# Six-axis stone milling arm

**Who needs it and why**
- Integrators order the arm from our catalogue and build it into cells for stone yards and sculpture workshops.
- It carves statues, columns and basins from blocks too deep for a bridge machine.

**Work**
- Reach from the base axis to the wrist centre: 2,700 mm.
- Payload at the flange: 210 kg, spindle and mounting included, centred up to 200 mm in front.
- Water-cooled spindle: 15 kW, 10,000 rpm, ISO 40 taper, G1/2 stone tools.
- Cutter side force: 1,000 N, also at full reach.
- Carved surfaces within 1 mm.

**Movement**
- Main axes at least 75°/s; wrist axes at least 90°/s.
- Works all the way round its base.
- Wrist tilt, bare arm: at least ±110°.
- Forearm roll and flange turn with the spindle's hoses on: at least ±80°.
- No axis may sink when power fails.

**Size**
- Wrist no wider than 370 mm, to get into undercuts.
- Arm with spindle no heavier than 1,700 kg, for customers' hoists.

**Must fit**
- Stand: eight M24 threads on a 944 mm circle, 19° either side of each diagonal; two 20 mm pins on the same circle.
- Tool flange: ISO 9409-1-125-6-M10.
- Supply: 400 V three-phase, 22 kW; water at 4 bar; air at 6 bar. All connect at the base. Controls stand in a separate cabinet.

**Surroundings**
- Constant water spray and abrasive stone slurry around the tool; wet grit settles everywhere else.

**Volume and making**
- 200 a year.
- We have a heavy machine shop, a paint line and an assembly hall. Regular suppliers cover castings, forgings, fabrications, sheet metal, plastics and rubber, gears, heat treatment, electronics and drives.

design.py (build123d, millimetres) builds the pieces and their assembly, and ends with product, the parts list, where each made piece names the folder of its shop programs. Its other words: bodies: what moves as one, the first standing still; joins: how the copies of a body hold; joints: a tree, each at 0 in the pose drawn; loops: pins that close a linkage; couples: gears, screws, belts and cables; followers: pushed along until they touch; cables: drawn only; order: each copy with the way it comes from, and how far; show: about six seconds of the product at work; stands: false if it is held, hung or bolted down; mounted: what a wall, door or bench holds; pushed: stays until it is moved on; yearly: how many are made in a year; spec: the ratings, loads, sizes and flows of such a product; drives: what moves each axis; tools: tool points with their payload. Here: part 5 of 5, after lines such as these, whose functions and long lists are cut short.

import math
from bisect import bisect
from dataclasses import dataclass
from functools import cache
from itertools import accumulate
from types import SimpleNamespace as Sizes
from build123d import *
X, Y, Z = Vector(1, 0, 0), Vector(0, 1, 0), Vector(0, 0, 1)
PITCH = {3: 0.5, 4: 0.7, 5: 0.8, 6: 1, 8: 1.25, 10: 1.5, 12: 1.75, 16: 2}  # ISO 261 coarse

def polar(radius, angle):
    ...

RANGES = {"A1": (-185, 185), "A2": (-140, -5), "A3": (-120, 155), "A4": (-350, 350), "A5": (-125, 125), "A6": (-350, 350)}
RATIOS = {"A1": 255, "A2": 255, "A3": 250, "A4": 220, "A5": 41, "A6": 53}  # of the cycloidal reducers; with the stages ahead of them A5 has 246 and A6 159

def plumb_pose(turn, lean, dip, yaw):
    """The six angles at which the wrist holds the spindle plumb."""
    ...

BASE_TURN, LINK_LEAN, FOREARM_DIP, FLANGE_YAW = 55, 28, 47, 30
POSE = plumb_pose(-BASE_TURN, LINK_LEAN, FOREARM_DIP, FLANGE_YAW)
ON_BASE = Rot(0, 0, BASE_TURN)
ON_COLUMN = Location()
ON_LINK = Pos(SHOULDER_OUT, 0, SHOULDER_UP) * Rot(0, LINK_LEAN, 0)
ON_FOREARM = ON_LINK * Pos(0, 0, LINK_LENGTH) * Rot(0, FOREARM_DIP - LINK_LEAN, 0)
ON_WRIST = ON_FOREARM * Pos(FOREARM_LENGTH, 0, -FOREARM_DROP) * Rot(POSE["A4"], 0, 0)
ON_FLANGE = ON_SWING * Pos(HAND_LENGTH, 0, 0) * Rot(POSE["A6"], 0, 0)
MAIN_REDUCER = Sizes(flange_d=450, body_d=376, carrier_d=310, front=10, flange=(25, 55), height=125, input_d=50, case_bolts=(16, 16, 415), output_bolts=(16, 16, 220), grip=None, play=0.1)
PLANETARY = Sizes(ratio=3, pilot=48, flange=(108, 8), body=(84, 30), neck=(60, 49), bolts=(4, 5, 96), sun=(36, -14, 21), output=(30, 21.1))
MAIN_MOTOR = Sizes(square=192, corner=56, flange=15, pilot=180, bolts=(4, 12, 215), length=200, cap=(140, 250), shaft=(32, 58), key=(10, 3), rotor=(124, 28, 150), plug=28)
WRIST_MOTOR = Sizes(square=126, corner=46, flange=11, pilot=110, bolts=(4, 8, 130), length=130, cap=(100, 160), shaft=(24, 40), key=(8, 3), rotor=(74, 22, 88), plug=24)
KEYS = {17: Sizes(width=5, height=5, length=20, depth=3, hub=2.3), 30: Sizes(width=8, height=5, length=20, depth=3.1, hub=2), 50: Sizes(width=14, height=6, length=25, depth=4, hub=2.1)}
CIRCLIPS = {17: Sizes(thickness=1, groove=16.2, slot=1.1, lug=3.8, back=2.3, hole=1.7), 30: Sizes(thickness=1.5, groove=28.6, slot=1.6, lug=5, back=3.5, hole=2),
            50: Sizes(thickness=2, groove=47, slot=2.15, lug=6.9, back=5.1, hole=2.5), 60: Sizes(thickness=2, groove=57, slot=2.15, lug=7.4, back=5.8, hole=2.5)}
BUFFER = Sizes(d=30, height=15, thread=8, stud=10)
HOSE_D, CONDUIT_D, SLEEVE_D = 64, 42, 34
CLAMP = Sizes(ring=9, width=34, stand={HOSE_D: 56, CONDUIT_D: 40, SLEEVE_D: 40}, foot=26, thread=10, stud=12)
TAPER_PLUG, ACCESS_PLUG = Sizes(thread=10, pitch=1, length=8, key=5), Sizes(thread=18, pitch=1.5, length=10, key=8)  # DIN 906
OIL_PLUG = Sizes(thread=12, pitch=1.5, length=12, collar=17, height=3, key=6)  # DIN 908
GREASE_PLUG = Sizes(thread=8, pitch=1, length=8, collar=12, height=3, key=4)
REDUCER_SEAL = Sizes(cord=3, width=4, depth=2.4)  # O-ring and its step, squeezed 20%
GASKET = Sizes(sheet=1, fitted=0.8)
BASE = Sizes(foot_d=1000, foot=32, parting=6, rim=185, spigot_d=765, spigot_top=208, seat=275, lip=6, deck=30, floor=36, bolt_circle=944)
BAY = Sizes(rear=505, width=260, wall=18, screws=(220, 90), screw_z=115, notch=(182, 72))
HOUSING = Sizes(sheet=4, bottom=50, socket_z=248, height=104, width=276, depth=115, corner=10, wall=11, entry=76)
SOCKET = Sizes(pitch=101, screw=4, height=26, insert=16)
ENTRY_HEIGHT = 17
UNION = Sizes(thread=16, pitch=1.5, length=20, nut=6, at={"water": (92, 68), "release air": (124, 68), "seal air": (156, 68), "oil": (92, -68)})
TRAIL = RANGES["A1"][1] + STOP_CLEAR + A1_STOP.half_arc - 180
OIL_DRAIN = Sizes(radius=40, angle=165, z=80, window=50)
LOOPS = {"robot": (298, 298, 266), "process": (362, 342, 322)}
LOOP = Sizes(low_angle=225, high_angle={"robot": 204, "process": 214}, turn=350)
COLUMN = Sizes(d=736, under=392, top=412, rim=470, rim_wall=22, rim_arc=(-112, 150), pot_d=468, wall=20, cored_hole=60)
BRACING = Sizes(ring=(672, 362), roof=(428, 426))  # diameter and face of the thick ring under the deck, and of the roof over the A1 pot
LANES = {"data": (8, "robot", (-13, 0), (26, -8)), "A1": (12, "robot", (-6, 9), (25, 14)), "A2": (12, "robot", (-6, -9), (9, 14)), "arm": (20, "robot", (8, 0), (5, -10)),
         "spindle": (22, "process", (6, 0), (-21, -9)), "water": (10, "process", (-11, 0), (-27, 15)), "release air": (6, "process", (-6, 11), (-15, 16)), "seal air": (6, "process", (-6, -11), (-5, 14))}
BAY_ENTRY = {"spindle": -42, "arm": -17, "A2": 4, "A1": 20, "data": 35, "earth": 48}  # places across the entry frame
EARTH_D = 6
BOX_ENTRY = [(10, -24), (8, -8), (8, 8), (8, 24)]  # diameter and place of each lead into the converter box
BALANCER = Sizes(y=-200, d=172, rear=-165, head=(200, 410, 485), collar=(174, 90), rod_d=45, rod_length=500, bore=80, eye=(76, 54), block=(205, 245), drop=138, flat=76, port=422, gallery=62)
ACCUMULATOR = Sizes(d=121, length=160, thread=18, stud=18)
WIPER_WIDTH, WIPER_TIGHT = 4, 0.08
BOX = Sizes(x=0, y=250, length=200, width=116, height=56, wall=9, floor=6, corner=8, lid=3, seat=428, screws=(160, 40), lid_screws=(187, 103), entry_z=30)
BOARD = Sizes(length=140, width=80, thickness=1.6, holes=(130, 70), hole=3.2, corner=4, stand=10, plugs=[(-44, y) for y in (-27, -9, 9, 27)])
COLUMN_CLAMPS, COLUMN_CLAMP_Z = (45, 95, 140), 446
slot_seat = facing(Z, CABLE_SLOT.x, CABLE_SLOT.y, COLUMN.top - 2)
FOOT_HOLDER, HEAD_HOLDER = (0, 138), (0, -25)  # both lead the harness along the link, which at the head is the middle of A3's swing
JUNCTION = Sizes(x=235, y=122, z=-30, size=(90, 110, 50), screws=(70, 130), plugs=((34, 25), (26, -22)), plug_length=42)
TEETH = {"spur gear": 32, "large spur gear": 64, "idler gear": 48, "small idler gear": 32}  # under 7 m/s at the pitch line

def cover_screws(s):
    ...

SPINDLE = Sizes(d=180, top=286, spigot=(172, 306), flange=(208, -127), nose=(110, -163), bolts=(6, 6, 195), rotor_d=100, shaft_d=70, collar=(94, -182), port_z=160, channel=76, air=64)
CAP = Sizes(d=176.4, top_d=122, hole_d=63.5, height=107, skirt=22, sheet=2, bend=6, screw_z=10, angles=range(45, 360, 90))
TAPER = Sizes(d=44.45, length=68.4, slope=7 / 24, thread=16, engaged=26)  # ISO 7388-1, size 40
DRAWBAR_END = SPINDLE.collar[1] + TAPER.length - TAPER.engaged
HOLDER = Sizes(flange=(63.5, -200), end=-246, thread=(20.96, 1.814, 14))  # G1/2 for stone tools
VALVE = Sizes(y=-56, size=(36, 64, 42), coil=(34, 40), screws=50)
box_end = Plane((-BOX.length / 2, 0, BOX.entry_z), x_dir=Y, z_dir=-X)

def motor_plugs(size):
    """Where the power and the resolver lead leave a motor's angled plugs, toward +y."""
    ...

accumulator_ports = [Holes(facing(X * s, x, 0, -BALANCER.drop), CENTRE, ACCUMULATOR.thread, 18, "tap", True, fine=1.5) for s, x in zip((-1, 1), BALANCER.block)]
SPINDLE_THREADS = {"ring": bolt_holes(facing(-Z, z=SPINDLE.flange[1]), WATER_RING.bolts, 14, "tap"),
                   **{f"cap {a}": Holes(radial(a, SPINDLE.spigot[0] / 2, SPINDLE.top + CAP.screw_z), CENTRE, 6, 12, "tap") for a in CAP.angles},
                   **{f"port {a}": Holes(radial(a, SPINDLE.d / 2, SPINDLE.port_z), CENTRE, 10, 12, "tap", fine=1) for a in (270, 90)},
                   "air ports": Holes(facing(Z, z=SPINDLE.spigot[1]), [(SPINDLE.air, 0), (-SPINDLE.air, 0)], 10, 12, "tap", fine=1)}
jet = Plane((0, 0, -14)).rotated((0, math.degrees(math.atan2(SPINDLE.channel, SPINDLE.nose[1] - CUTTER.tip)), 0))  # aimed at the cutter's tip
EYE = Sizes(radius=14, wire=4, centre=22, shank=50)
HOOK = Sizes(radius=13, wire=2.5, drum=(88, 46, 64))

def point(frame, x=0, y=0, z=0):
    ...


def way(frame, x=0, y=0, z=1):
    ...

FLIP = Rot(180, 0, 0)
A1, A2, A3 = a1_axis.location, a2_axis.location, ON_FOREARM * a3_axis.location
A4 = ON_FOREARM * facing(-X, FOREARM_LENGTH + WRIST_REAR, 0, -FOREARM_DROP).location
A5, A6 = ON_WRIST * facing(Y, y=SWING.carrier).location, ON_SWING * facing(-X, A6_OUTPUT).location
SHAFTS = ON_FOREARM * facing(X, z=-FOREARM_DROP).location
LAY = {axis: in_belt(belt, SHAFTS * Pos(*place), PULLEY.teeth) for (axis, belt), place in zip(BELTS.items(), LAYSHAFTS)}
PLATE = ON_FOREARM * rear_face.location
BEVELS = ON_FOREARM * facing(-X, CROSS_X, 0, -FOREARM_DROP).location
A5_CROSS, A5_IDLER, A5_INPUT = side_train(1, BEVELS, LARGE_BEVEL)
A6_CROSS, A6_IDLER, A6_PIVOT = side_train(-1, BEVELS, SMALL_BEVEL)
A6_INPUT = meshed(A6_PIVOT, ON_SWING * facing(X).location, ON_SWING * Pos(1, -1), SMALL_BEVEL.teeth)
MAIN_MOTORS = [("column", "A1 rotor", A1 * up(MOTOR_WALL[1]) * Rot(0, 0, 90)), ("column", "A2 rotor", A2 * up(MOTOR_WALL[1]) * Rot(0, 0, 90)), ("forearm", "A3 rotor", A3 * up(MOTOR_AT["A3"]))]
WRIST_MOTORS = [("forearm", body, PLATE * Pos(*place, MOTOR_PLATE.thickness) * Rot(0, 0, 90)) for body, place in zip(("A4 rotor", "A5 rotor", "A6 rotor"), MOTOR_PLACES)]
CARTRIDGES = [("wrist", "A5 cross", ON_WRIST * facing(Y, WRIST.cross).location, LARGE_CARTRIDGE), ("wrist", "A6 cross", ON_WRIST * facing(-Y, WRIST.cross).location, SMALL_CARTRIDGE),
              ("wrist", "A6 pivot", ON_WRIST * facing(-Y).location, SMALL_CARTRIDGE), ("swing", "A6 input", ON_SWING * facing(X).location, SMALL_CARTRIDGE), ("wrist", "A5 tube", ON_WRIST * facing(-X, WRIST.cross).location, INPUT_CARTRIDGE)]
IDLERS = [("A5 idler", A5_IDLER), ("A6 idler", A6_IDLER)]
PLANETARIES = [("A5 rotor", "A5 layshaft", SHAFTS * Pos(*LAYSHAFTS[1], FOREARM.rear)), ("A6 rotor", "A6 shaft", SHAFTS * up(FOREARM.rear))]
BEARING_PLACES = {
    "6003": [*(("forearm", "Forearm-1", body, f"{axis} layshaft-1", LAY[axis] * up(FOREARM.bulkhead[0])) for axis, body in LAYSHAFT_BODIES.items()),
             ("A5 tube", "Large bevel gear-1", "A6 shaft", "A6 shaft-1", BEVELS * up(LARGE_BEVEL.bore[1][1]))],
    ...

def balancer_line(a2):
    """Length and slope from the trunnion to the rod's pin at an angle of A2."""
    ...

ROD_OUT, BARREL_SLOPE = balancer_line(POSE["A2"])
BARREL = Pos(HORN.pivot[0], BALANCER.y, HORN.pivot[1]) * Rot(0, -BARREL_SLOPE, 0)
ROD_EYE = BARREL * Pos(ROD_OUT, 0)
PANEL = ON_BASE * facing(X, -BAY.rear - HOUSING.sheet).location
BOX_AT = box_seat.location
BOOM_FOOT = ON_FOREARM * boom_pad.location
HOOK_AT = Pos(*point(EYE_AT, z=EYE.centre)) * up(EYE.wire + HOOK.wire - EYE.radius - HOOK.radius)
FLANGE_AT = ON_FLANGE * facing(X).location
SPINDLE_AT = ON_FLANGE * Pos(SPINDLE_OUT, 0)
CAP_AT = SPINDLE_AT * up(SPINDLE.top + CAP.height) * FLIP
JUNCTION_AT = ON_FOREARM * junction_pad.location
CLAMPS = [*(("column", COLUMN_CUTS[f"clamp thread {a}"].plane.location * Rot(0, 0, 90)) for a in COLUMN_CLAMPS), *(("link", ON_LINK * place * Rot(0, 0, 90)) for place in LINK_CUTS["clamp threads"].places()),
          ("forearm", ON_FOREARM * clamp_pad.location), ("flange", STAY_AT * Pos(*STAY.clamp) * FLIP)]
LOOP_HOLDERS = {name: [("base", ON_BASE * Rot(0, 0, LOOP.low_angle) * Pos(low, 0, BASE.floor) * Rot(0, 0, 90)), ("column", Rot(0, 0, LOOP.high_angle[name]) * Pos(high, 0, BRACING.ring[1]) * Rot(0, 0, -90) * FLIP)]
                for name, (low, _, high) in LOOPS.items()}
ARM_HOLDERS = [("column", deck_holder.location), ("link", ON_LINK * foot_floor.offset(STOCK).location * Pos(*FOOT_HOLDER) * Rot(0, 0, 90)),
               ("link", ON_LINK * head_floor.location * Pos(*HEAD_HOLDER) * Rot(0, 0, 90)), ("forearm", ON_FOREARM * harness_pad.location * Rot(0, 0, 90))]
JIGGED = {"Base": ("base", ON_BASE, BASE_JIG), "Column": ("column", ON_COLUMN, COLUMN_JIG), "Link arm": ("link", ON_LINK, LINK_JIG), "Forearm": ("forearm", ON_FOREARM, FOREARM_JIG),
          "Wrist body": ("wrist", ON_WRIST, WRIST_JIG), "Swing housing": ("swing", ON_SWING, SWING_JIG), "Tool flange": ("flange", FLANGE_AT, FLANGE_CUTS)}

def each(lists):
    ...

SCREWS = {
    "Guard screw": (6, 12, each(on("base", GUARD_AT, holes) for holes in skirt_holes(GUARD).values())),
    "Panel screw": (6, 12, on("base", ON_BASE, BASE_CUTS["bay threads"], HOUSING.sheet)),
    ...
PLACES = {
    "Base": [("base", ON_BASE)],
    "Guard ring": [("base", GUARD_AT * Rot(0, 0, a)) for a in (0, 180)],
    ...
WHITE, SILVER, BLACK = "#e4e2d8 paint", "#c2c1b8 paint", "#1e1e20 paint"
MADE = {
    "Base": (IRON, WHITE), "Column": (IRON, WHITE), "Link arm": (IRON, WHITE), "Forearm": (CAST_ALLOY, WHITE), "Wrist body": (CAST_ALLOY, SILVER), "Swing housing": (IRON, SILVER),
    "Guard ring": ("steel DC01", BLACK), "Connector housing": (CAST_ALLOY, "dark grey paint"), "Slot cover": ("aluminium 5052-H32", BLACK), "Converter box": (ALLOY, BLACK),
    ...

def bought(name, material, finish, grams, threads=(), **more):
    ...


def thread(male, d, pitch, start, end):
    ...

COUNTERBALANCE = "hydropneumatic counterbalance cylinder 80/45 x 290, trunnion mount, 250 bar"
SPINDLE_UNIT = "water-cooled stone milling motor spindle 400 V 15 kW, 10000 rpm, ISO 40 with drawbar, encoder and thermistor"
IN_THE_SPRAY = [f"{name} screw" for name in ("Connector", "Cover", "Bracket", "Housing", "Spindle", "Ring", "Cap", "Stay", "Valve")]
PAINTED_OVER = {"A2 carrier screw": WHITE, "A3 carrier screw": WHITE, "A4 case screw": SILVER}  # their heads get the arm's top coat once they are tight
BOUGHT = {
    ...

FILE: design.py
    "Pivot seal": bought("rotary shaft seal 60 x 80 x 8, type AS with dust lip, FKM", "rubber FKM", "black rubber", 38),
    "Window cap": bought("bore sealing cap 80 x 10, NBR on a steel insert", "rubber NBR", "black rubber", 62),
    **{name: bought(f"taper screw plug DIN906 M{size.thread}x{size.pitch}, steel, hexagon socket {size.key}", "steel", "zinc steel", grams, [thread(True, size.thread, size.pitch, 0, -size.length)])
       for name, size, grams in (("Taper plug", TAPER_PLUG, 4), ("Access plug", ACCESS_PLUG, 16))},
    "Gauge cap": bought("push-in protective plug for a 6 mm hole", "LDPE", "white plastic", 0.3),
    "Drain stopper": bought("blanking plug for a push-in union", "PA6", "black plastic", 3),
    **{name: bought(f"screw plug M{size.thread}x{size.pitch} with bonded seal", "steel", "zinc steel", grams, [thread(True, size.thread, size.pitch, 0, -size.length)])
       for name, size, grams in (("Oil plug", OIL_PLUG, 13), ("Grease plug", GREASE_PLUG, 5))},
    "Reducer seal": {"bought": f"ORING {MAIN_REDUCER.body_d}x{REDUCER_SEAL.cord}"},
    "Bulkhead union": bought("push-in bulkhead union M16x1.5, with the collet for its tube", "stainless steel", "stainless steel", 60, [thread(True, UNION.thread, UNION.pitch, 0, -UNION.length)]),
    "Union nut": bought("bulkhead lock nut M16x1.5", "stainless steel", "stainless steel", 14, [thread(False, UNION.thread, UNION.pitch, 0, UNION.nut)]),
    "Earth lug": bought("crimp ring terminal M6, 10 mm2", "copper", "nickel", 5),
    "Harness grommet": bought("slit cable grommet 72 x 50, eight ways", "rubber EPDM", "black rubber", 80),
    "Stop buffer": bought("stop buffer 30 x 15 on a steel plate, stud M8", "polyurethane", "black rubber", 30, [thread(True, BUFFER.thread, PITCH[BUFFER.thread], 0, -BUFFER.stud)]),
    "Stop pad": bought("stop pad 48 x 32 x 30, 95 Shore A, bonded to a 6 mm steel plate", "polyurethane", "black rubber", 110),
    "Socket": bought("heavy-duty panel socket, size 10 B, keyed, 10 contacts 500 V 16 A and earth", "aluminium", "grey paint", 260),
    "Spindle socket": bought("heavy-duty panel socket, size 10 B, keyed, three modules: 3 contacts 690 V 40 A, 12 contacts 250 V 10 A, 8 screened contacts, and earth", "aluminium", "grey paint", 290),
    "Motor socket": bought("heavy-duty panel socket, size 24 B, keyed, six modules: 12 contacts 690 V 40 A, 12 contacts 500 V 16 A and earth", "aluminium", "grey paint", 480),
    "Bay cable entry": bought("split cable entry frame, size 24 B, with slit EPDM inserts, IP65", "PA6", "black plastic", 110),
    "Box cable entry": bought("split cable entry frame, size 10 B, with slit EPDM inserts, IP65", "PA6", "black plastic", 75),
    "Standoff": bought("hexagon standoff M3 x 10, male and female", "brass", "nickel", 2, [thread(True, 3, PITCH[3], 0, -5), thread(False, 3, PITCH[3], BOARD.stand, 3)]),
    "Counterbalance barrel": bought(COUNTERBALANCE, "steel", BLACK, 42000, each(port.threads() for port in accumulator_ports)),
    "Counterbalance rod": bought(COUNTERBALANCE, "steel", "chrome", 8200),
    "Accumulator": bought("diaphragm accumulator 0.75 litre, 300 bar, nitrogen", "steel", BLACK, 3200, [thread(True, ACCUMULATOR.thread, 1.5, 0, -ACCUMULATOR.stud)]),
    "Pin bush": bought("graphite-plugged bronze flanged bush 30 x 38 x 30, flange 46 x 4", "bronze", "bronze", 122),
    **{name: bought(f"pin wiper {size} x {WIPER_WIDTH}, steel case", "polyurethane", "black rubber", grams) for name, size, grams in (("Trunnion wiper", "38 x 46", 6), ("Rod wiper", "30 x 38", 5))},
    "Rod bush": bought("graphite-plugged bronze plain bush 30 x 38 x 45", "bronze", "bronze", 158),
    "Plate dowel": {"bought": "ISO2338 8x24"}, "Flange dowel": {"bought": "ISO2338 10x24"}, "Bracket dowel": {"bought": "ISO2338 8x32"},
    "Harness junction": bought("potted motor and resolver cable distributor, four ways, 690 V 40 A, with two keyed sockets and their plugs", "PA6", "black plastic", 800),
    "Tube pulley": bought("timing pulley HTD 8M, 28 teeth, 20 mm belt, one flange, bore 50, keyway 14", "steel", "blackened steel", 320),
    "Pulley": bought("timing pulley HTD 8M, 28 teeth, 20 mm belt, one flange, bore 30, keyway 8", "steel", "blackened steel", 510),
    **{name: bought("eccentric belt tension roller, toothed HTD 8M, 22 teeth, 20 mm belt, throw 6, with sealed ball bearing", "steel", "steel", grams) for name, grams in (("Roller hub", 200), ("Tension roller", 160))},
    "Timing belt": bought("timing belt HTD 8M, 8 mm pitch, 20 wide, endless, 520 long, 65 teeth", "rubber", "black rubber", 50, flexible=True),
    **{name: bought(f"parallel key DIN6885 A {KEYS[d].width} x {KEYS[d].height} x {KEYS[d].length}, steel C45", "steel C45", "bright steel", grams) for name, d, grams in (("Gear key", 17, 4), ("Shaft key", 30, 6), ("Tube key", 50, 15))},
    **{name: bought(f"shaft circlip DIN 471 {d} x {CIRCLIPS[d].thickness}, groove {CIRCLIPS[d].groove} x {CIRCLIPS[d].slot}", "spring steel", "blackened spring steel", grams)
       for name, d, grams in (("Circlip", 17, 1), ("Shaft circlip", 30, 3), ("Tube circlip", 50, 10), ("Hub circlip", 60, 13))},
    "Spindle stator": bought(SPINDLE_UNIT, "steel", BLACK, 44000, each(holes.threads() for holes in SPINDLE_THREADS.values())),
    "Spindle rotor": bought(SPINDLE_UNIT, "steel", "#4a3826 paint", 15000, [thread(True, TAPER.thread, PITCH[TAPER.thread], DRAWBAR_END + TAPER.engaged + 2, DRAWBAR_END)]),
    "Tool holder": bought("tool holder ISO 40 to G1/2", "stainless steel", "stainless steel", 1100,
                          [thread(False, *HOLDER.thread[:2], HOLDER.end, HOLDER.end + HOLDER.thread[2] + 2), thread(False, TAPER.thread, PITCH[TAPER.thread], DRAWBAR_END + TAPER.engaged, DRAWBAR_END - 4)]),
    "Diamond cutter": bought("sintered diamond ball cutter 14 x 140, G1/2", "steel", "blackened steel", 220, [thread(True, *HOLDER.thread[:2], HOLDER.end, HOLDER.end + HOLDER.thread[2])]),
    "Water seal": {"bought": "ORING 10x1.5"},
    "Nozzle": bought("swivel coolant nozzle M10x1, bore 3", "stainless steel", "stainless steel", 50, [thread(True, 10, 1, 0, 10)]),
    **{f"{use} fitting": bought(f"push-in fitting M10x1, tube {d}", "stainless steel", "stainless steel", 16, [thread(True, 10, 1, 0, -8)]) for use, d in (("Water", 8), ("Air", 6), ("Drain", 10))},
    "Water valve": bought("solenoid valve for water, 24 V 8 W, two outlets", "aluminium", "#5588a4 paint", 420),
    "Hose gland": bought("conduit gland M63x1.5 for 64 mm corrugated conduit", "aluminium", "aluminium", 330, [thread(True, 63, 1.5, 0, -15)]),
    "Gland nut": bought("gland lock nut M63x1.5", "aluminium", "aluminium", 30, [thread(False, 63, 1.5, 0, 8)]),
    **{name: bought(f"hinged conduit holder for {d} mm conduit, stud M10", "PA6", "black plastic", grams, [thread(True, CLAMP.thread, PITCH[CLAMP.thread], 0, -CLAMP.stud)])
       for name, d, grams in (("Hose clamp", HOSE_D, 130), ("Conduit holder", CONDUIT_D, 90), ("Harness holder", SLEEVE_D, 80))},
    "Boom plug": bought("ribbed square tube plug 40 x 40", "LDPE", "white plastic", 12),
    "Eye bolt": bought("eye bolt M8 x 50", "steel", "zinc steel", 65, [thread(True, 8, PITCH[8], 0, -EYE.shank)]),
    "Eye nut": {"bought": "ISO4032 M8 with thread lock"},
    "Spring balancer": bought("spring balancer 2 to 3 kg, 2 m rope", "aluminium", "#b4b4c0 paint", 650),
    **{name: {"bought": f"ISO4762 M{d}x{length}{' A2' * (name in IN_THE_SPRAY)} with thread lock", **({"finish": PAINTED_OVER[name]} if name in PAINTED_OVER else {})} for name, (d, length, _) in SCREWS.items()},
}

BODIES = {}
for name, places in PLACES.items():
    for k, (body, _) in enumerate(places):
        BODIES.setdefault(body, []).append(f"{name}-{k + 1}")


def hinge(name, fixed, moving, frame, axis=(0, 0, 1)):
    limits = {"range": [end - POSE[name] for end in RANGES[name]]} if name in RANGES else {}
    return {"name": name, "type": "hinge", "on": fixed, "moves": moving, "at": point(frame), "axis": way(frame, *axis), **limits}


def couple(follows, drive, ratio, follower, driver, **more):
    return {"follows": follows, "drive": drive, "ratio": ratio, "between": [follower, driver], **more}


def spur_couple(follows, drive, follower, driver):
    teeth = [TEETH[copy.split("-")[0].lower()] for copy in (follower, driver)]
    return couple(follows, drive, -teeth[1] / teeth[0], follower, driver)


def copies(name, *numbers):
    return [f"{name}-{k}" for k in numbers or range(1, len(PLACES[name]) + 1)]


def put(name, travel, *numbers, side=(0, 0, 1), along_with=()):
    """A step of assembly: the copies come in from a side of the first one's own frame."""
    frame = PLACES[name][numbers[0] - 1 if numbers else 0][1]
    return {"put": each(copies(n, *numbers) for n in (name, *along_with)), "from": way(frame, *(v * math.copysign(1, travel) for v in side)), "travel": abs(travel)}


def one_by_one(name, travel, *numbers):
    return [put(name, travel, k) for k in numbers or range(1, len(PLACES[name]) + 1)]


def group(name, first, steps, source, travel):
    """Builds a group aside on its first copy, then brings it in."""
    return [{"group": name, "steps": [{"put": [first]}, *steps]}, {"put": [f"@{name}"], "from": source, "travel": travel}]


def bearing(name, travel, k=1):
    return put(f"Bearing {name} outer ring", travel, k, along_with=[f"Bearing {name} inner ring"])


def reducer(prefix, travel, k=1):
    return put(f"{prefix} reducer case", travel, k, along_with=[f"{prefix} reducer carrier", f"{prefix} reducer input gear"])


def four(k):
    return range(4 * k - 3, 4 * k + 1)


def motor(prefix, k):
    return [put(f"{prefix} motor stator", 400, k, along_with=[f"{prefix} motor {part}" for part in ("rotor", "brake", "resolver")]), put(f"{prefix} motor screw", 300, *four(k))]


def cartridge(k):
    """A bevel shaft with its bearings, cartridge and shim, built aside and screwed in. The front bearing is pressed into the bare cartridge, and goes on to the shaft
    under a tube on its inner ring; the rear one is pressed by both rings at once, with the gear and the cartridge's flange on the anvil."""
    (size, n), back = ("Small", k - 1) if k > 1 else ("Large", 1), way(CARTRIDGES[k - 1][2])
    steps = [*group(f"front bearing {k}", f"{size} cartridge-{n}", [bearing("6203", -30, 2 * k - 1)], back, 120), bearing("6203", 60, 2 * k), put("Gear key", 20, k), put(f"{size} shim", -120, n)]
    return [*group(f"cartridge {k}", f"{size} bevel shaft-{n}", steps, back, 170), put("Cartridge screw", 90, *four(k))]


def belt_drive(k, axis):
    """The belt slides on to the tube's pulley, and the layshaft's pulley into the belt."""
    steps = [put("Shaft key", 20, k), put("Pulley", -120, k), put("Shaft circlip", 80, k), bearing("6003", 30, k), *([put("Gear key", 20, 7)] if axis == "A5" else [])]
    return [put("Timing belt", -200, k), *group(f"{axis} layshaft", f"{axis} layshaft-1", steps, way(SHAFTS, z=-1), 200)]


def of_body(name, body, travel):
    """One step for each copy that the body carries."""
    return [put(name, travel, k + 1) for k, place in enumerate(PLACES[name]) if place[0] == body]


def fittings(body):
    return each(of_body(name, body, travel) for name, travel in (("Stop pad", 20), ("Pad screw", 45), ("Stop buffer", 20), ("Taper plug", 15), ("Gauge cap", 15)))


def moves(*legs):
    """A way out of a place: each leg is a frame and the travel along its Z."""
    return [[v * travel for v in way(frame)] for frame, travel in legs]


def steered(name, k, *legs):
    """A step whose way out is several moves in the copy's own frame."""
    frame = PLACES[name][k - 1][1]
    return {"put": copies(name, k), "path": [[b - a for a, b in zip(point(frame), point(frame, *leg))] for leg in legs]}


def together(*names, travel=60):
    return [put(name, travel) for name in names]


def pairs(name, others, kind):
    return [[copy, other, kind] for copy, other in zip(copies(name), others)]


SWING_STEPS = [*fittings("swing"), bearing("61812", 40), put("Pivot seal", -30), *cartridge(4),
               *group("flange drive", "Tool flange-1", [*fittings("flange"), reducer("A6", 60), put("A6 carrier screw", 100)], way(A6, z=-1), 100), put("A6 case screw", 120)]
INPUT_STEPS = [
    *group("front input bearing", "Input cartridge-1", [bearing("61812", -30, 2)], way(BEVELS), 90), bearing("61812", 60, 3), put("Hub circlip", 40), put("Hub seal", -30), put("Large shim", -120, 2),
    # A tube from the tooth side backs the 6003's inner ring while the shaft is pressed in. The 6203 is pressed by both rings at once, and the small gear goes on warm
    bearing("6003", -80, 3), put("A6 shaft", -130), put("Bearing spacer", -80), bearing("6203", -60, 9),
    {"put": ["Gear key-6"], "path": moves((PLACES["Gear key"][5][1], 5), (SHAFTS, 50))}, put("Small bevel gear", -40), put("Circlip", 20, 6),
    *group("middle shaft", "A5 tube-1", [put("Shaft key", 20, 4)], way(BEVELS), 1000), put("Gear key", 20, 5),
]
WRIST_STEPS = [
    *fittings("wrist"), *group("input cartridge", "Large bevel gear-1", INPUT_STEPS, way(BEVELS), 140), put("Cartridge screw", 70, *four(5)), reducer("A4", 1000), put("A4 carrier screw", 120),
    *group("swing housing", "Swing housing-1", SWING_STEPS, way(ON_WRIST, 1, 0, 0), 250),
    reducer("A5", 120), put("A5 carrier screw", 120), *cartridge(1), *cartridge(2), *cartridge(3), put("A5 case screw", 120),  # the case is tightened once the far bearing has centred it
    {"put": ["Shaft key-5"], "path": moves((PLACES["Shaft key"][4][1], 6), (A5, 60))},
    *one_by_one("Idler pin", 70), put("Idler screw", 70, 1, 2), put("Idler screw", 70, 3, 4), *one_by_one("Spur gear", 50), put("Large spur gear", 50),
    *each(group(f"idler {k}", gear, [bearing("3003", 30, k)], way(IDLERS[k - 1][1]), 50) for k, gear in ((1, "Small idler gear-1"), (2, "Idler gear-1"))),
    *one_by_one("Circlip", 20, 1, 2, 3, 4, 5), put("Shaft circlip", 20, 5), *together("Large cover gasket", "Large wrist cover", "Cover gasket", "Wrist cover", travel=40),
    *(put("Cover screw", 40, *range(first, first + len(cover_screws(1)))) for first in (1, len(cover_screws(1)) + 1)), *one_by_one("Grease plug", 30),
]
TUBE_STEPS = [put("Needle bearing", -40), bearing("6010", -80), *one_by_one("Tube key", 20), put("Bearing retainer", 60), put("Tube pulley", -60), put("Tube circlip", 20)]
PANEL_STEPS = [*together("Socket", "Spindle socket", "Motor socket", "Socket screw", "Bulkhead union", "Union nut", "Drain stopper", "Panel gasket", "Connector housing", "Connector screw", "Bay cable entry"), put("Entry screw", 40, *four(1))]
ORDER = [
    {"put": ["Base-1"]}, *fittings("base"), put("Stop ring", 80), steered("Conduit holder", 3, (0, 0, 20), (0, 70, 0), (0, 0, 260)), put("Conduit holder", 260, 1), *together("Earth lug", "Earth screw"),
    *group("connector housing", "Connector panel-1", PANEL_STEPS, way(PANEL, z=-1), 150), put("Panel screw", 30),
    *group("column", "Column-1", [*fittings("column"), *of_body("Conduit holder", "column", 30), put("Harness holder", 30, 1), put("Reducer seal", -20, 1), reducer("Main", -200, 1), put("A1 case screw", 100), put("Drain fitting", 30)], [0, 0, 1], 200),
    put("A1 carrier screw", 320), *(put("Guard ring", 450, k, side=(0, 1, 0)) for k in (1, 2)), *one_by_one("Guard screw", 30), put("Input seal", -60, 1), put("Oil plug", 40, 1, 2), *motor("Main", 1),
    *group("converter box", "Converter box-1", [put("Box cable entry", 20), put("Entry screw", 40, *four(2))], [0, 0, 1], 80),
    *together("Box screw", "Standoff", "Resolver board", "Board screw", "Lid gasket", "Box lid", "Lid screw", "Slot cover", "Slot cover screw", "Harness grommet", travel=80),
    put("Reducer seal", -20, 2), reducer("Main", -500, 2), put("A2 case screw", 100), put("Input seal", -60, 2), put("Oil plug", 60, 3, 4), *motor("Main", 2),
    put("Link arm", 400, side=(0, -1, 0)), put("A2 carrier screw", 300), *fittings("link"), steered("Harness holder", 2, (0, 0, 15), (-FOOT_HOLDER[1], 0, 0), (0, 0, 260)), put("Harness holder", 90, 3),
    {"group": "counterbalance", "steps": [{"put": ["Counterbalance barrel-1", "Counterbalance rod-1"]}, *one_by_one("Accumulator", 20), *one_by_one("Pin bush", 60), put("Rod bush", 60), *one_by_one("Trunnion wiper", 20), *one_by_one("Rod wiper", 20)]},
    {"put": ["@counterbalance"], "from": way(ON_LINK, -1, 0, 0), "travel": 700},

    *one_by_one("Trunnion pin", 80), put("Rod pin", 130), *(put("Pin screw", 30, k, k + 1, k + 2) for k in (1, 4, 7)),
    *group("forearm", "Forearm-1", [*fittings("forearm"), put("Harness holder", 30, 4), put("Input seal", 130, 3), put("Roll seal", 90), reducer("A3", -260), put("A3 case screw", 80)], [0, 1, 0], 200),
    put("A3 carrier screw", 150), *motor("Main", 3),
    *group("wrist", "Wrist body-1", WRIST_STEPS, way(SHAFTS), 950),
    # The wrist turns freely until the A4 belt is on: a quarter turn brings the screws behind the fork under a straight driver
    *({"put": [copy], "path": [*moves((frame, 42)), [v * 150 for v in way(A4, *point(A4.inverse() * frame)[:2], 0)]]} for copy, (_, frame) in zip(copies("A4 case screw"), PLACES["A4 case screw"])),
    *group("outer shaft", "A4 tube-1", TUBE_STEPS, way(BEVELS), 950), put("Retainer screw", 150),
    put("Shaft circlip", -120, 4), {"put": ["Shaft key-3"], "path": moves((PLACES["Shaft key"][2][1], 10), (SHAFTS, -200))}, put("Pulley", -120, 3), put("Shaft circlip", -120, 3), *belt_drive(1, "A4"), *belt_drive(2, "A5"),
    put("Roller spacer", 150), *(put("Roller hub", 150, k, along_with=["Tension roller"]) for k in (1, 2)), *together("A4 roller screw", "A5 roller screw", travel=150),
    put("Plate dowel", 60), *group("motor plate", "Motor plate-1", [*(put("Planetary case", 40, k, along_with=["Planetary sun", "Planetary carrier"]) for k in (1, 2)), put("Gearbox screw", 60)], way(PLATE), 80),
    put("Motor plate screw", 60), *each(motor("Wrist", k) for k in (1, 2, 3)), put("Access plug", 200),
    *together("Window cap", "Harness junction", "Junction screw"),
    *group("boom", "Boom foot-1", together("Boom", "Boom plug", "Eye bolt", "Eye nut"), way(BOOM_FOOT), 60), put("Boom screw", 40), {"put": ["Spring balancer-1"], "in_place": "opened"},
    put("Flange dowel", 30),
    *group("adapter", "Adapter plate-1", [put("Hose stay", -30), *together("Stay screw", "Water valve", "Valve screw", "Bracket dowel")], way(FLANGE_AT), 60), put("Flange screw", 50),
    *group("spindle holder", "Spindle housing-1", [put("Spindle plate", -40), put("Housing screw", 40)], way(FLANGE_AT), 60), put("Bracket screw", 50),
    put("Spindle stator", -500, along_with=["Spindle rotor"]), put("Spindle screw", 50),
    *group("water ring", "Water ring-1", [put("Water seal", 10)], way(SPINDLE_AT, z=-1), 80), put("Ring screw", 60), put("Nozzle", -30), *one_by_one("Water fitting", 30), put("Air fitting", 60),
    *group("cap", "Spindle cap-1", [put("Hose gland", 40), put("Gland nut", 130)], way(SPINDLE_AT), 100), *one_by_one("Cap screw", 20),
    put("Tool holder", -100), put("Diamond cutter", -40), *one_by_one("Hose clamp", 30),
]
JOINS = [
    # Bearing rings sit against shoulders, in light presses or, where a seat is drawn to size, in push fits
    *each(pairs(f"Bearing {name} {ring} ring", [row[k] for row in rows], "press") for name, rows in BEARING_PLACES.items() for ring, k in (("outer", 1), ("inner", 3))),
    *pairs("Input seal", ["Column-1", "Column-1", "Forearm-1"], "press"), ["Roll seal-1", "Forearm-1", "press"], ["Hub seal-1", "Input cartridge-1", "press"], ["Needle bearing-1", "A4 tube-1", "press"],
    ["Pivot seal-1", "Swing housing-1", "press"], ["Window cap-1", "Forearm-1", "press"],
    *pairs("Trunnion wiper", ["Counterbalance barrel-1"] * 2, "press"), *pairs("Rod wiper", ["Counterbalance rod-1"] * 2, "press"),
    *pairs("Pin bush", ["Counterbalance barrel-1"] * 2, "press"), ["Rod bush-1", "Counterbalance rod-1", "press"],
    *pairs("Gauge cap", [f"{piece}-1" for piece, (_, _, features) in JIGGED.items() for name in features if "gauge" in name], "press"), ["Drain stopper-1", "Bulkhead union-4", "press"],
    *pairs("Plate dowel", ["Forearm-1"] * 2, "press"), *pairs("Bracket dowel", ["Adapter plate-1"] * 2, "press"), ["Flange dowel-1", "Tool flange-1", "press"],
    ["Large bevel gear-1", "A5 tube-1", "press"], ["Small bevel gear-1", "A6 shaft-1", "press"],
    *pairs("Circlip", ["Large bevel shaft-1", "Small bevel shaft-1", "Small bevel shaft-2", "Idler pin-1", "Idler pin-2", "A6 shaft-1"], "snap"),
    *pairs("Shaft circlip", ["A4 layshaft-1", "A5 layshaft-1", "A5 tube-1", "A5 tube-1", "A5 reducer input gear-1"], "snap"), ["Tube circlip-1", "A4 tube-1", "snap"], ["Hub circlip-1", "Large bevel gear-1", "snap"],
    ["Boom-1", "Boom foot-1", "weld"], ["Boom plug-1", "Boom-1", "press"], ["Spring balancer-1", "Eye bolt-1", "linked"],
]


def cable(d, finish, *runs):
    """Each run is a body, its frame and points in that frame."""
    stations = [(body, Vector(point(frame, *p))) for body, frame, points in runs for p in points]
    legs = [b - a for (_, a), (_, b) in zip(stations, stations[1:])]
    ways = [(a / a.length**2 + b / b.length**2).normalized() for a, b in zip(legs, legs[1:])]
    ways = [2 * legs[0].normalized() - ways[0], *ways, 2 * legs[-1].normalized() - ways[-1]] if ways else 2 * legs
    return {"d": d, "finish": finish, "through": [[body, list(p), list(w.normalized())] for (body, p), w in zip(stations, ways)]}


def rolling_loop(name, out=0, over=0):
    """From the holder in the base, round in a rolling loop, to the holder under the column; out and over lie across the conduit."""
    (lower, upper), (start, lane, end), stand = LOOP_HOLDERS[name], (r + out for r in LOOPS[name]), CLAMP.stand[CONDUIT_D] + over
    low, high, first, last = BASE.floor + stand, BRACING.ring[1] - stand, LOOP.low_angle + BASE_TURN, LOOP.high_angle[name]
    rise, ends = (high - low) / 2, (-CLAMP.width / 2 - 4, CLAMP.width / 2 + 4)
    bend = [(*polar(lane, LOOP.turn + math.degrees(ahead / lane)), low + rise + z) for ahead, z in (polar(rise, a) for a in (-90, -45, 0, 45, 90))]
    return [(*lower, [(x, -out, stand) for x in ends]), ("base", Location(), [(*polar((start + lane) / 2, (first + LOOP.turn) / 2), low), *bend[:3]]),
            ("column", ON_COLUMN, [*bend[3:], *((*polar(lane, a), high) for a in range(LOOP.turn - 25, last + 50, -25)), (*polar((lane + end) / 2, last + 32), high)]), (*upper, [(x, -out, stand) for x in ends])]


def from_socket(name, socket_y, *below):
    """From the back of a socket down through the entry frame of the connector housing."""
    y, x, floor = BAY_ENTRY[name], HOUSING.entry + GASKET.fitted - BAY.rear, HOUSING.socket_z - HOUSING.height / 2
    return "base", ON_BASE, [(SOCKET.insert - BAY.rear - HOUSING.sheet, socket_y, HOUSING.socket_z + 8), (x - 22, (socket_y + 3 * y) / 4, floor + 44), (x, y, floor + 2), (x, y, floor - ENTRY_HEIGHT - 2), *below]


def from_union(name):
    (z, y), x = UNION.at[name], UNION.length - BAY.rear - HOUSING.sheet
    return "base", ON_BASE, [(x, -y, z), (x + 12, -y, z), (x + 90, -y, (3 * z + 90) / 4)]


def through_base(lane, finish, socket_y, *onward):
    """From a socket or a union, through a conduit round the base, and up through the column's grommet."""
    d, loop, place, hole = LANES[lane]
    start = from_union(lane) if lane in UNION.at else from_socket(lane, socket_y, (-395, BAY_ENTRY[lane] - 14, 105))
    below = Vector(point(slot_seat.location, *hole))
    return cable(d, finish, start, ("base", ON_BASE, [(*polar(LOOPS[loop][0] + place[0] + 14, LOOP.low_angle - 22), 82 + place[1])]), *rolling_loop(loop, *place),
                 ("column", ON_COLUMN, [(below.X + (12 if loop == "robot" else 0), below.Y - 36, 342 - place[1] / 2)]), ("column", slot_seat.location, [(*hole, -8), (*hole, 16)]), *onward)


def box_entry(k):
    """Through the entry frame to its plug on the resolver board."""
    return "column", BOX_AT, [*(point(box_end.location, BOX_ENTRY[k][1], 0, z) for z in (ENTRY_HEIGHT + 10, ENTRY_HEIGHT, -8, -14)), (*BOARD.plugs[k], BOX.floor + BOARD.stand + BOARD.thickness + 4)]


def backward(run):
    return *run[:2], run[2][::-1]


def plug(motors, size, m, k):
    x, y, z = motor_plugs(size)[k]
    return motors[m][0], motors[m][2], [(x, y + 12, z), (x, y, z)]


def up_the_arm(x):
    """From the column through the hollow link arm and over the forearm, with a loop between the holders at A2 and at A3; x lies across the sleeve.
    The loop at A3 is 820 long, which leaves bends of three diameters' radius at both ends of the range."""
    held = [(*holder, [(s * (CLAMP.width / 2 + 4), -x, CLAMP.stand[SLEEVE_D]) for s in (-1, 1)]) for holder in ARM_HOLDERS]
    return [held[0], ("column", ON_COLUMN, [(250, -185, 478 - x), (380 + x, -150, 580)]), ("link", ON_LINK, [(45 + x, -104, -20)]), held[1],
            ("link", ON_LINK, [(x, -140, 400), (x, -190, 750), (x, -221, 1020), (x, -225, 1123)]), held[2], ("link", ON_LINK, [(15 + x, -262, 1303), (72 + x / 2, -342, 1352 - x)]),
            ("forearm", ON_FOREARM, [(249 + x / 2, -393, 136 - x), (327 + x, -308, 167), (334 + x, -194, 160), (330 + x, -82, 132)]), held[3]]


def into_junction(k):
    x, end = JUNCTION.plugs[k][1], -JUNCTION.size[1] / 2 - JUNCTION.plug_length
    return "forearm", JUNCTION_AT, [(70 + x / 3, end - 62, -45), (x + 10, end - 22, 18), (x, end, JUNCTION.size[2] / 2)]


def wrist_lead(m, k):
    """From the junction past the elbow motor to a wrist motor."""
    start, lane = (z - 14 * k for z in ((-62, -160), (10, 135), (-30, -125))[m])
    rear, (x, _, z) = JUNCTION.x - JUNCTION.size[0] / 2, point(ON_FOREARM.inverse() * WRIST_MOTORS[m][2], *motor_plugs(WRIST_MOTOR)[k])
    return ("forearm", ON_FOREARM, [(rear, 145, start), (rear - 8, 145, start), (85, 145, lane), (-90, 145, lane), (x + 90, 150 + 10 * k, (lane + 3 * z) / 4 - 45), (x + 15, 120, z - 58)]), plug(WRIST_MOTORS, WRIST_MOTOR, m, k)


def clamped(k, aside=0):
    return *CLAMPS[k], [(s * CLAMP.width / 2, -aside, CLAMP.stand[HOSE_D]) for s in (-1, 1)]


def round_the_rim(over=0):
    between = lambda k: ("column", ON_COLUMN, [(*polar(COLUMN.d / 2 + CLAMP.stand[HOSE_D], sum(COLUMN_CLAMPS[k:k + 2]) / 2), COLUMN_CLAMP_Z + over)])
    return [clamped(2, over), between(1), clamped(1, over), between(0), clamped(0, over)]


HOSE_HANGER, HOSE_RISER = (710, 86, 102), (-96, -188, 268)
POWER, SIGNAL, WATER, PALE, EARTH = "black rubber", "#303032 plastic", "#3f8fc0 plastic", "#d8d8d0 plastic", "green plastic"
TO_THE_ARM = [(-150, -62, 492), (-70, -122, 470), (10, -185, 456)]
# Between its clamps the conduit has 1235 at the shoulder, 980 at the elbow and 1450 at the wrist, where the spring balancer carries the reserve behind the forearm.
# The whole ranges of A2, A3 and A5 take some 1000, 900 and 1250 of these
HOSE_WAY = [
    *round_the_rim(),
    ("column", ON_COLUMN, [(425, 140, 430), (465, -50, 430), (455, -235, 410), (380, -350, 445), (330, -385, 520), (310, -380, 635)]), ("link", ON_LINK, [(0, -340, 10)]), clamped(3), ("link", ON_LINK, [(0, -316, 620)]), clamped(4),
    ("link", ON_LINK, [(20, -338, 1125), (42, -410, 1207)]), ("forearm", ON_FOREARM, [(224, -508, 116), (322, -448, 154), (374, -322, 150), (388, -216, 124), (460, -126, 112)]), clamped(5),
    ("forearm", ON_FOREARM, [(646, -50, 126), HOSE_HANGER, (818, 276, 66), (948, 310, 98)]), ("flange", ON_FLANGE, [(-90, 78, 152), (-114, -50, 136), (-120, -148, 188), HOSE_RISER]),
    clamped(6), ("flange", ON_FLANGE, [(-32, -146, 478), (52, -70, 534), (120, -16, 506)]),
    ("flange", CAP_AT * FLIP, [(0, 0, 60), (0, 0, 50)]),
]
# The water hose is tied along the outside of the conduit as far as the clamp on the stay, and comes back down from there to the valve
BESIDE = 48
WATER_WAY = [
    *round_the_rim(BESIDE), ("column", ON_COLUMN, [(425, 140, 468), (465, -50, 468), (455, -235, 448), (405, -345, 476), (367, -385, 532), (348, -380, 638)]), ("link", ON_LINK, [(38, -340, 10)]), clamped(3, BESIDE),
    ("link", ON_LINK, [(38, -316, 620)]), clamped(4, BESIDE), ("link", ON_LINK, [(58, -326, 1123), (67, -382, 1217)]),
    ("forearm", ON_FOREARM, [(205, -500, 149), (321, -455, 192), (402, -325, 177), (423, -229, 134), (480, -160, 100)]), clamped(5, BESIDE),
    ("forearm", ON_FOREARM, [(672, -78, 113), (744, 68, 95), (839, 243, 72), (941, 272, 104)]), ("flange", ON_FLANGE, [(-106, 70, 187), (-120, -42, 174), (-119, -119, 215), (-96, -148, 274)]), clamped(6, -BESIDE),
    ("flange", ON_FLANGE, [(-66, -122, 404), (-62, -96, 416), (-58, -70, 404), (-56, -58, 372), (-52, VALVE.y, 260), (-50, VALVE.y, 172), (-39, VALVE.y, 145), (-14, VALVE.y, 135), (-8, VALVE.y, 135)]),
]
CABLES = [
    through_base("A1", POWER, 26, ("column", ON_COLUMN, [(-255, 60, 510), (-170, 108, 572)]), plug(MAIN_MOTORS, MAIN_MOTOR, 0, 0)),
    through_base("A2", POWER, 6, ("column", ON_COLUMN, [(-285, 65, 515), (-240, 170, 575), (-80, 280, 605), (150, 304, 630)]), plug(MAIN_MOTORS, MAIN_MOTOR, 1, 0)),
    through_base("arm", POWER, -20, ("column", ON_COLUMN, [(-268, 14, 486), (-205, -10, 510), *TO_THE_ARM]), *up_the_arm(5), into_junction(0)),
    through_base("data", SIGNAL, SOCKET.pitch, ("column", ON_COLUMN, [(-266, 62, 490), (-265, 170, 525), (-205, 262, 492)]), box_entry(3)),
    cable(8, SIGNAL, backward(box_entry(1)), ("column", ON_COLUMN, [(-190, 222, 500), (-180, 160, 595), (-115, 118, 615)]), plug(MAIN_MOTORS, MAIN_MOTOR, 0, 1)),
    cable(8, SIGNAL, backward(box_entry(2)), ("column", ON_COLUMN, [(-178, 262, 505), (-120, 305, 565), (100, 338, 620)]), plug(MAIN_MOTORS, MAIN_MOTOR, 1, 1)),
    cable(10, SIGNAL, backward(box_entry(0)), ("column", ON_COLUMN, [(-205, 200, 500), (-220, 120, 530), (-195, 10, 535), *((x + 6, y + 6, z + 12) for x, y, z in TO_THE_ARM)]), *up_the_arm(-10), into_junction(1)),
    cable(SLEEVE_D, POWER, *up_the_arm(0)), *(cable(CONDUIT_D, POWER, *rolling_loop(name)) for name in LOOPS),
    *(cable(d, finish, ("forearm", ON_FOREARM, [(x, 155, JUNCTION.z - JUNCTION.size[1] / 2), (x, 155, -95), (x / 2 + 58, 197 + 18 * k, -150 - 20 * k), (118, 234 + 36 * k, -95)]), plug(MAIN_MOTORS, MAIN_MOTOR, 2, k))
      for k, (d, finish, x) in enumerate(((12, POWER, 206), (8, SIGNAL, 264)))),
    *(cable(d, finish, *wrist_lead(m, k)) for m in range(3) for k, (d, finish) in enumerate(((10, POWER), (8, SIGNAL)))),
    through_base("spindle", POWER, -SOCKET.pitch, ("column", ON_COLUMN, [(-338, 48, 498), (-392, 128, 515), (-384, 208, 460)]), clamped(2)),
    through_base("water", PALE, None, ("column", ON_COLUMN, [(-345, 72, 478), (-405, 140, 490), (-385, 218, 496)]), *WATER_WAY),
    *(through_base(lane, PALE, None, ("column", ON_COLUMN, [(-322 - 5 * s, 70, 474), (-368 - 4 * s, 140, 474), (-364 - 3 * s, 212, 448)]), *HOSE_WAY,
                   ("flange", SPINDLE_AT, [(s * x, 0, SPINDLE.spigot[1] + z) for x, z in ((4, 90), (18, 66), (48, 52), (SPINDLE.air, 28), (SPINDLE.air, 20))])) for lane, s in (("release air", 1), ("seal air", -1))),
    cable(10, PALE, from_union("oil"), ("base", ON_BASE, [(*polar(r, OIL_DRAIN.angle), z) for r, z in ((330, 62), (220, OIL_DRAIN.z - 6), (150, OIL_DRAIN.z + 4), (62, 150), (OIL_DRAIN.radius, BASE.seat - 34), (OIL_DRAIN.radius, BASE.seat - 20))])),
    cable(EARTH_D, EARTH, from_socket("earth", 48, (-440, 50, 146), (-468, 54, 146), (-479, 64, 174)), ("base", PLACES["Earth lug"][0][1], [(28, 0, 7), (22, 0, 7)])),
    cable(2, "steel", ("forearm", HOOK_AT, [(0, 0, -HOOK.drum[2] - HOOK.drum[0] / 2 - 8)]), ("forearm", ON_FOREARM, [Vector(HOSE_HANGER) + Z * HOSE_D / 2])),  # the spring balancer's rope
    cable(5, SIGNAL, ("flange", ON_FLANGE, [(-22, -144, 436)]), ("flange", SPINDLE_AT, [(*polar(42, 220), SPINDLE.top + CAP.height + 22)])),  # a tie from the conduit's arch to the gland
    cable(HOSE_D, POWER, *HOSE_WAY),
    cable(5, SIGNAL, ("flange", ON_FLANGE, [HOSE_RISER, (-52, -150, 210), (-38, -100, 178), (-32, -66, 175), (-13, VALVE.y, 175), (-7, VALVE.y, 175)])),
    cable(8, WATER, ("flange", ON_FLANGE, [(10, VALVE.y - 32, 135), (10, VALVE.y - 40, 135), (50, -150, 142), (115, -158, 155)]), ("flange", PLACES["Water fitting"][0][1], [(0, 0, 28), (0, 0, 20)])),
    cable(8, WATER, ("flange", ON_FLANGE, [(10, VALVE.y + 32, 135), (10, VALVE.y + 40, 135), (30, 120, 145), (105, 185, 158)]), ("flange", PLACES["Water fitting"][1][1], [(0, 0, 28), (0, 0, 20)])),
]


def drive(joint, motor_name, k, rated, peak, speed, **more):
    return {"joint": joint, "by": [f"{motor_name} stator-{k}", f"{motor_name} rotor-{k}"], "rated": rated, "peak": peak, "speed": speed, "brake": joint in RANGES, **more}


def stroke(seconds, turns, *pose):
    return {"move": {**{axis: angle - POSE[axis] for axis, angle in plumb_pose(*pose).items()}, "spindle": -360 * turns}, "seconds": seconds}


ROD_TRAVEL = [balancer_line(a)[0] - ROD_OUT for a in range(RANGES["A2"][0], RANGES["A2"][1] + 1)]
BARREL_SWING = [BARREL_SLOPE - balancer_line(a)[1] for a in range(RANGES["A2"][0], RANGES["A2"][1] + 1)]

product = {
    "name": "Six-axis stone milling robot arm",
    "yearly": 200,
    "pieces": {**{name: {"folder": name.lower().replace(" ", "_"), "material": material, "finish": finish} for name, (material, finish) in MADE.items()}, **BOUGHT},
    "bodies": BODIES,
    "joins": JOINS,
    # A1, A2, A3 and A5 meet pads or buffers 1.5 degrees past their ranges; these are changed after a hit at speed. A4 and A6 end on the controller's limits
    # With the spindle's conduit fitted, the controller holds A4 and A6 to 90 degrees either way, which the conduit's loop allows at any angle of A5 that keeps the spindle off the forearm; the ranges are the bare arm's
    # The controller also keeps the wrist centre within 1,500 mm behind A2, for the sake of A2's motor
    "joints": [
        hinge("A1", "base", "column", A1), hinge("A2", "column", "link", A2), hinge("A3", "link", "forearm", A3), hinge("A4", "forearm", "wrist", A4, (0, 0, -1)),
        hinge("A5", "wrist", "swing", A5), hinge("A6", "swing", "flange", A6, (0, 0, -1)), hinge("spindle", "flange", "spindle", SPINDLE_AT),
        *(hinge(moving, fixed, moving, frame) for fixed, moving, frame in (
            *MAIN_MOTORS, ("forearm", "A4 tube", SHAFTS), ("forearm", "A4 rotor", LAY["A4"]), ("forearm", "A5 rotor", PLANETARIES[0][2]), ("forearm", "A6 rotor", PLANETARIES[1][2] * FLIP),
            ("forearm", "A5 layshaft", LAY["A5"]), ("wrist", "A5 tube", BEVELS), ("wrist", "A6 shaft", BEVELS),
            ("wrist", "A5 cross", A5_CROSS), ("wrist", "A5 idler", A5_IDLER), ("wrist", "A5 input", A5_INPUT),
            ("wrist", "A6 cross", A6_CROSS), ("wrist", "A6 idler", A6_IDLER), ("swing", "A6 pivot", A6_PIVOT), ("swing", "A6 input", A6_INPUT),
            *(("forearm", *roller) for roller in PLACES["Tension roller"]))),
        {**hinge("stop ring", "base", *PLACES["Stop ring"][0]), "range": [0.15 - TRAIL, TRAIL - 0.15]},
        {**hinge("barrel", "column", "barrel", BARREL, (0, 1, 0)), "range": [min(BARREL_SWING), max(BARREL_SWING)]},
        {**hinge("rod", "barrel", "rod", BARREL * Pos(BALANCER.head[2], 0), (1, 0, 0)), "type": "slide", "range": [min(ROD_TRAVEL), max(ROD_TRAVEL)]},
    ],
    "loops": [{"between": ["rod", "link"], "at": point(ROD_EYE), "axis": [0, 1, 0]}],
    "followers": [{"joint": "stop ring", "between": ["Stop ring-1", "Column-1"], "pushed": True}],
    "couples": [
        couple("A1 rotor", "A1", -RATIOS["A1"], "Main reducer input gear-1", "Main reducer carrier-1", unit=True),
        couple("A2 rotor", "A2", RATIOS["A2"], "Main reducer input gear-2", "Main reducer carrier-2", unit=True),
        *(couple(f"{axis} {shaft}", axis, sense * RATIOS[axis], f"{axis} reducer input gear-1", f"{axis} reducer carrier-1", unit=True)
          for axis, shaft, sense in (("A3", "rotor", -1), ("A4", "tube", 1), ("A5", "input", 1), ("A6", "input", 1))),
        {"follows": "A4 rotor", "drive": "A4 tube", "between": ["Pulley-1", "Tube pulley-1"], "belt": "Timing belt-1"},
        spur_couple("A5 idler", "A5 input", "Small idler gear-1", "Large spur gear-1"),
        spur_couple("A5 cross", "A5 idler", "Spur gear-1", "Small idler gear-1"),
        couple("A5 tube", "A5 cross", -1, "Large bevel gear-1", "Large bevel shaft-1"),
        {"follows": "A5 layshaft", "drive": "A5 tube", "between": ["Pulley-2", "Pulley-3"], "belt": "Timing belt-2"},
        {"follows": "A4 roller", "drive": "A4 tube", "between": ["Tension roller-1", "Tube pulley-1"], "belt": "Timing belt-1"},
        {"follows": "A5 roller", "drive": "A5 tube", "between": ["Tension roller-2", "Pulley-3"], "belt": "Timing belt-2"},
        couple("A6 pivot", "A6 input", -1, "Small bevel shaft-2", "Small bevel shaft-3"),
        spur_couple("A6 idler", "A6 pivot", "Idler gear-1", "Spur gear-3"),
        spur_couple("A6 cross", "A6 idler", "Spur gear-2", "Idler gear-1"),
        couple("A6 shaft", "A6 cross", -1, "Small bevel gear-1", "Small bevel shaft-1"),
        *(couple(rotor, shaft, PLANETARY.ratio, f"Planetary sun-{k + 1}", f"Planetary carrier-{k + 1}", unit=True) for k, (rotor, shaft, _) in enumerate(PLANETARIES)),
    ],
    "drives": [  # with the link arm level the counterbalance takes some 9,000 N m off A2
        drive("A1", "Main motor", 1, 6900, 15000, 86), drive("A2", "Main motor", 2, 6900, 16000, 85), drive("A3", "Main motor", 3, 4900, 12000, 85),
        drive("A4", "Wrist motor", 1, 1400, 3000, 100), drive("A5", "Wrist motor", 2, 1100, 2200, 110, **{"with": "A4"}), drive("A6", "Wrist motor", 3, 900, 2000, 180, **{"with": "A4"}),  # A6 with A5 too
        drive("spindle", "Spindle", 1, 24, 36, 60000),
    ],
    "tools": [{"on": "Tool flange-1", "at": point(FLANGE_AT), "payload_kg": 210}],  # the bare flange's rating: the spindle and its bracket use up part of it
    # The controller, its fuses and amplifiers, the spindle's inverter and the two-channel stop circuit stand in a cabinet of their own. A stop removes torque and drops all brakes.
    # Motor socket (20 of its 24 contacts, and earth): 400 V three-phase from six servo amplifiers, 14 A (35 A peak) for each of A1 to A3 and 5 A (14 A peak) for each of A4 to A6, and 24 V 6 A from the brake output.
    #   A1 and A2 have a cable each (4 x 2.5 + 2 x 0.5 mm2); the arm cable carries A3 to A6 to the harness junction, and one lead runs from there to each motor and its brake.
    #   Each power cable has an earth core to its motor's frame, and a 10 mm2 earth lead runs from the socket to the base's earth screw.
    # Socket (6 of its 10 contacts): 24 V 0.5 A, which the cabinet's battery keeps up until the arm stands, and RS-422 for the resolver board.
    #   The board excites each resolver from an amplifier of its own on 12 V, and reads the resolvers and temperature sensors of A1 and A2 by a lead each, and those of A3 to A6 by one cable through the junction.
    # Spindle socket (15 of its 23 contacts, and earth on its frame): 400 V 30 A from the inverter on the power module's three, the thermistor and the water valve's 24 V 0.4 A
    #   on four of the signal module's twelve, and the encoder's supply, sine, cosine and index pairs on the screened module's eight.
    # Air comes in at two unions from valves in the cabinet: 6 bar, switched, to release the drawbar, and 1 bar, always on, for the nose seal.
    # Water comes in at its own union at 4 bar, passes the valve, cools the spindle's jacket and leaves by the two nozzles, some 12 litres a minute.
    "cables": CABLES,
    "order": ORDER,
    "show": [stroke(0.8, 2, -75, 30, 55, 45), stroke(1.0, 5, -70, 50, 34, 20), stroke(1.0, 8, -40, 50, 34, -20), stroke(1.0, 11, -35, 30, 55, -45), stroke(1.2, 13, -55, -20, 25, 0),
             stroke(1.0, 14, -BASE_TURN, LINK_LEAN, FOREARM_DIP, FLANGE_YAW)],
    "stands": False,
    "mounted": ["Base-1"],
    "spec": {"grams": 1430000 + 90000, "volts": 400, "watts": 22000, "mates": [["Tool flange-1", "PCD 125"]],  # the arm, and an estimate for the spindle with its bracket
             "flows": [{"of": "water", "bar": 4, "in": point(fitting, z=10), "out": point(nozzle * jet.location, z=-20), "bore": 3} for (_, fitting), (_, nozzle) in zip(PLACES["Water fitting"], PLACES["Nozzle"])]},  # from the spindle's inlets on
}
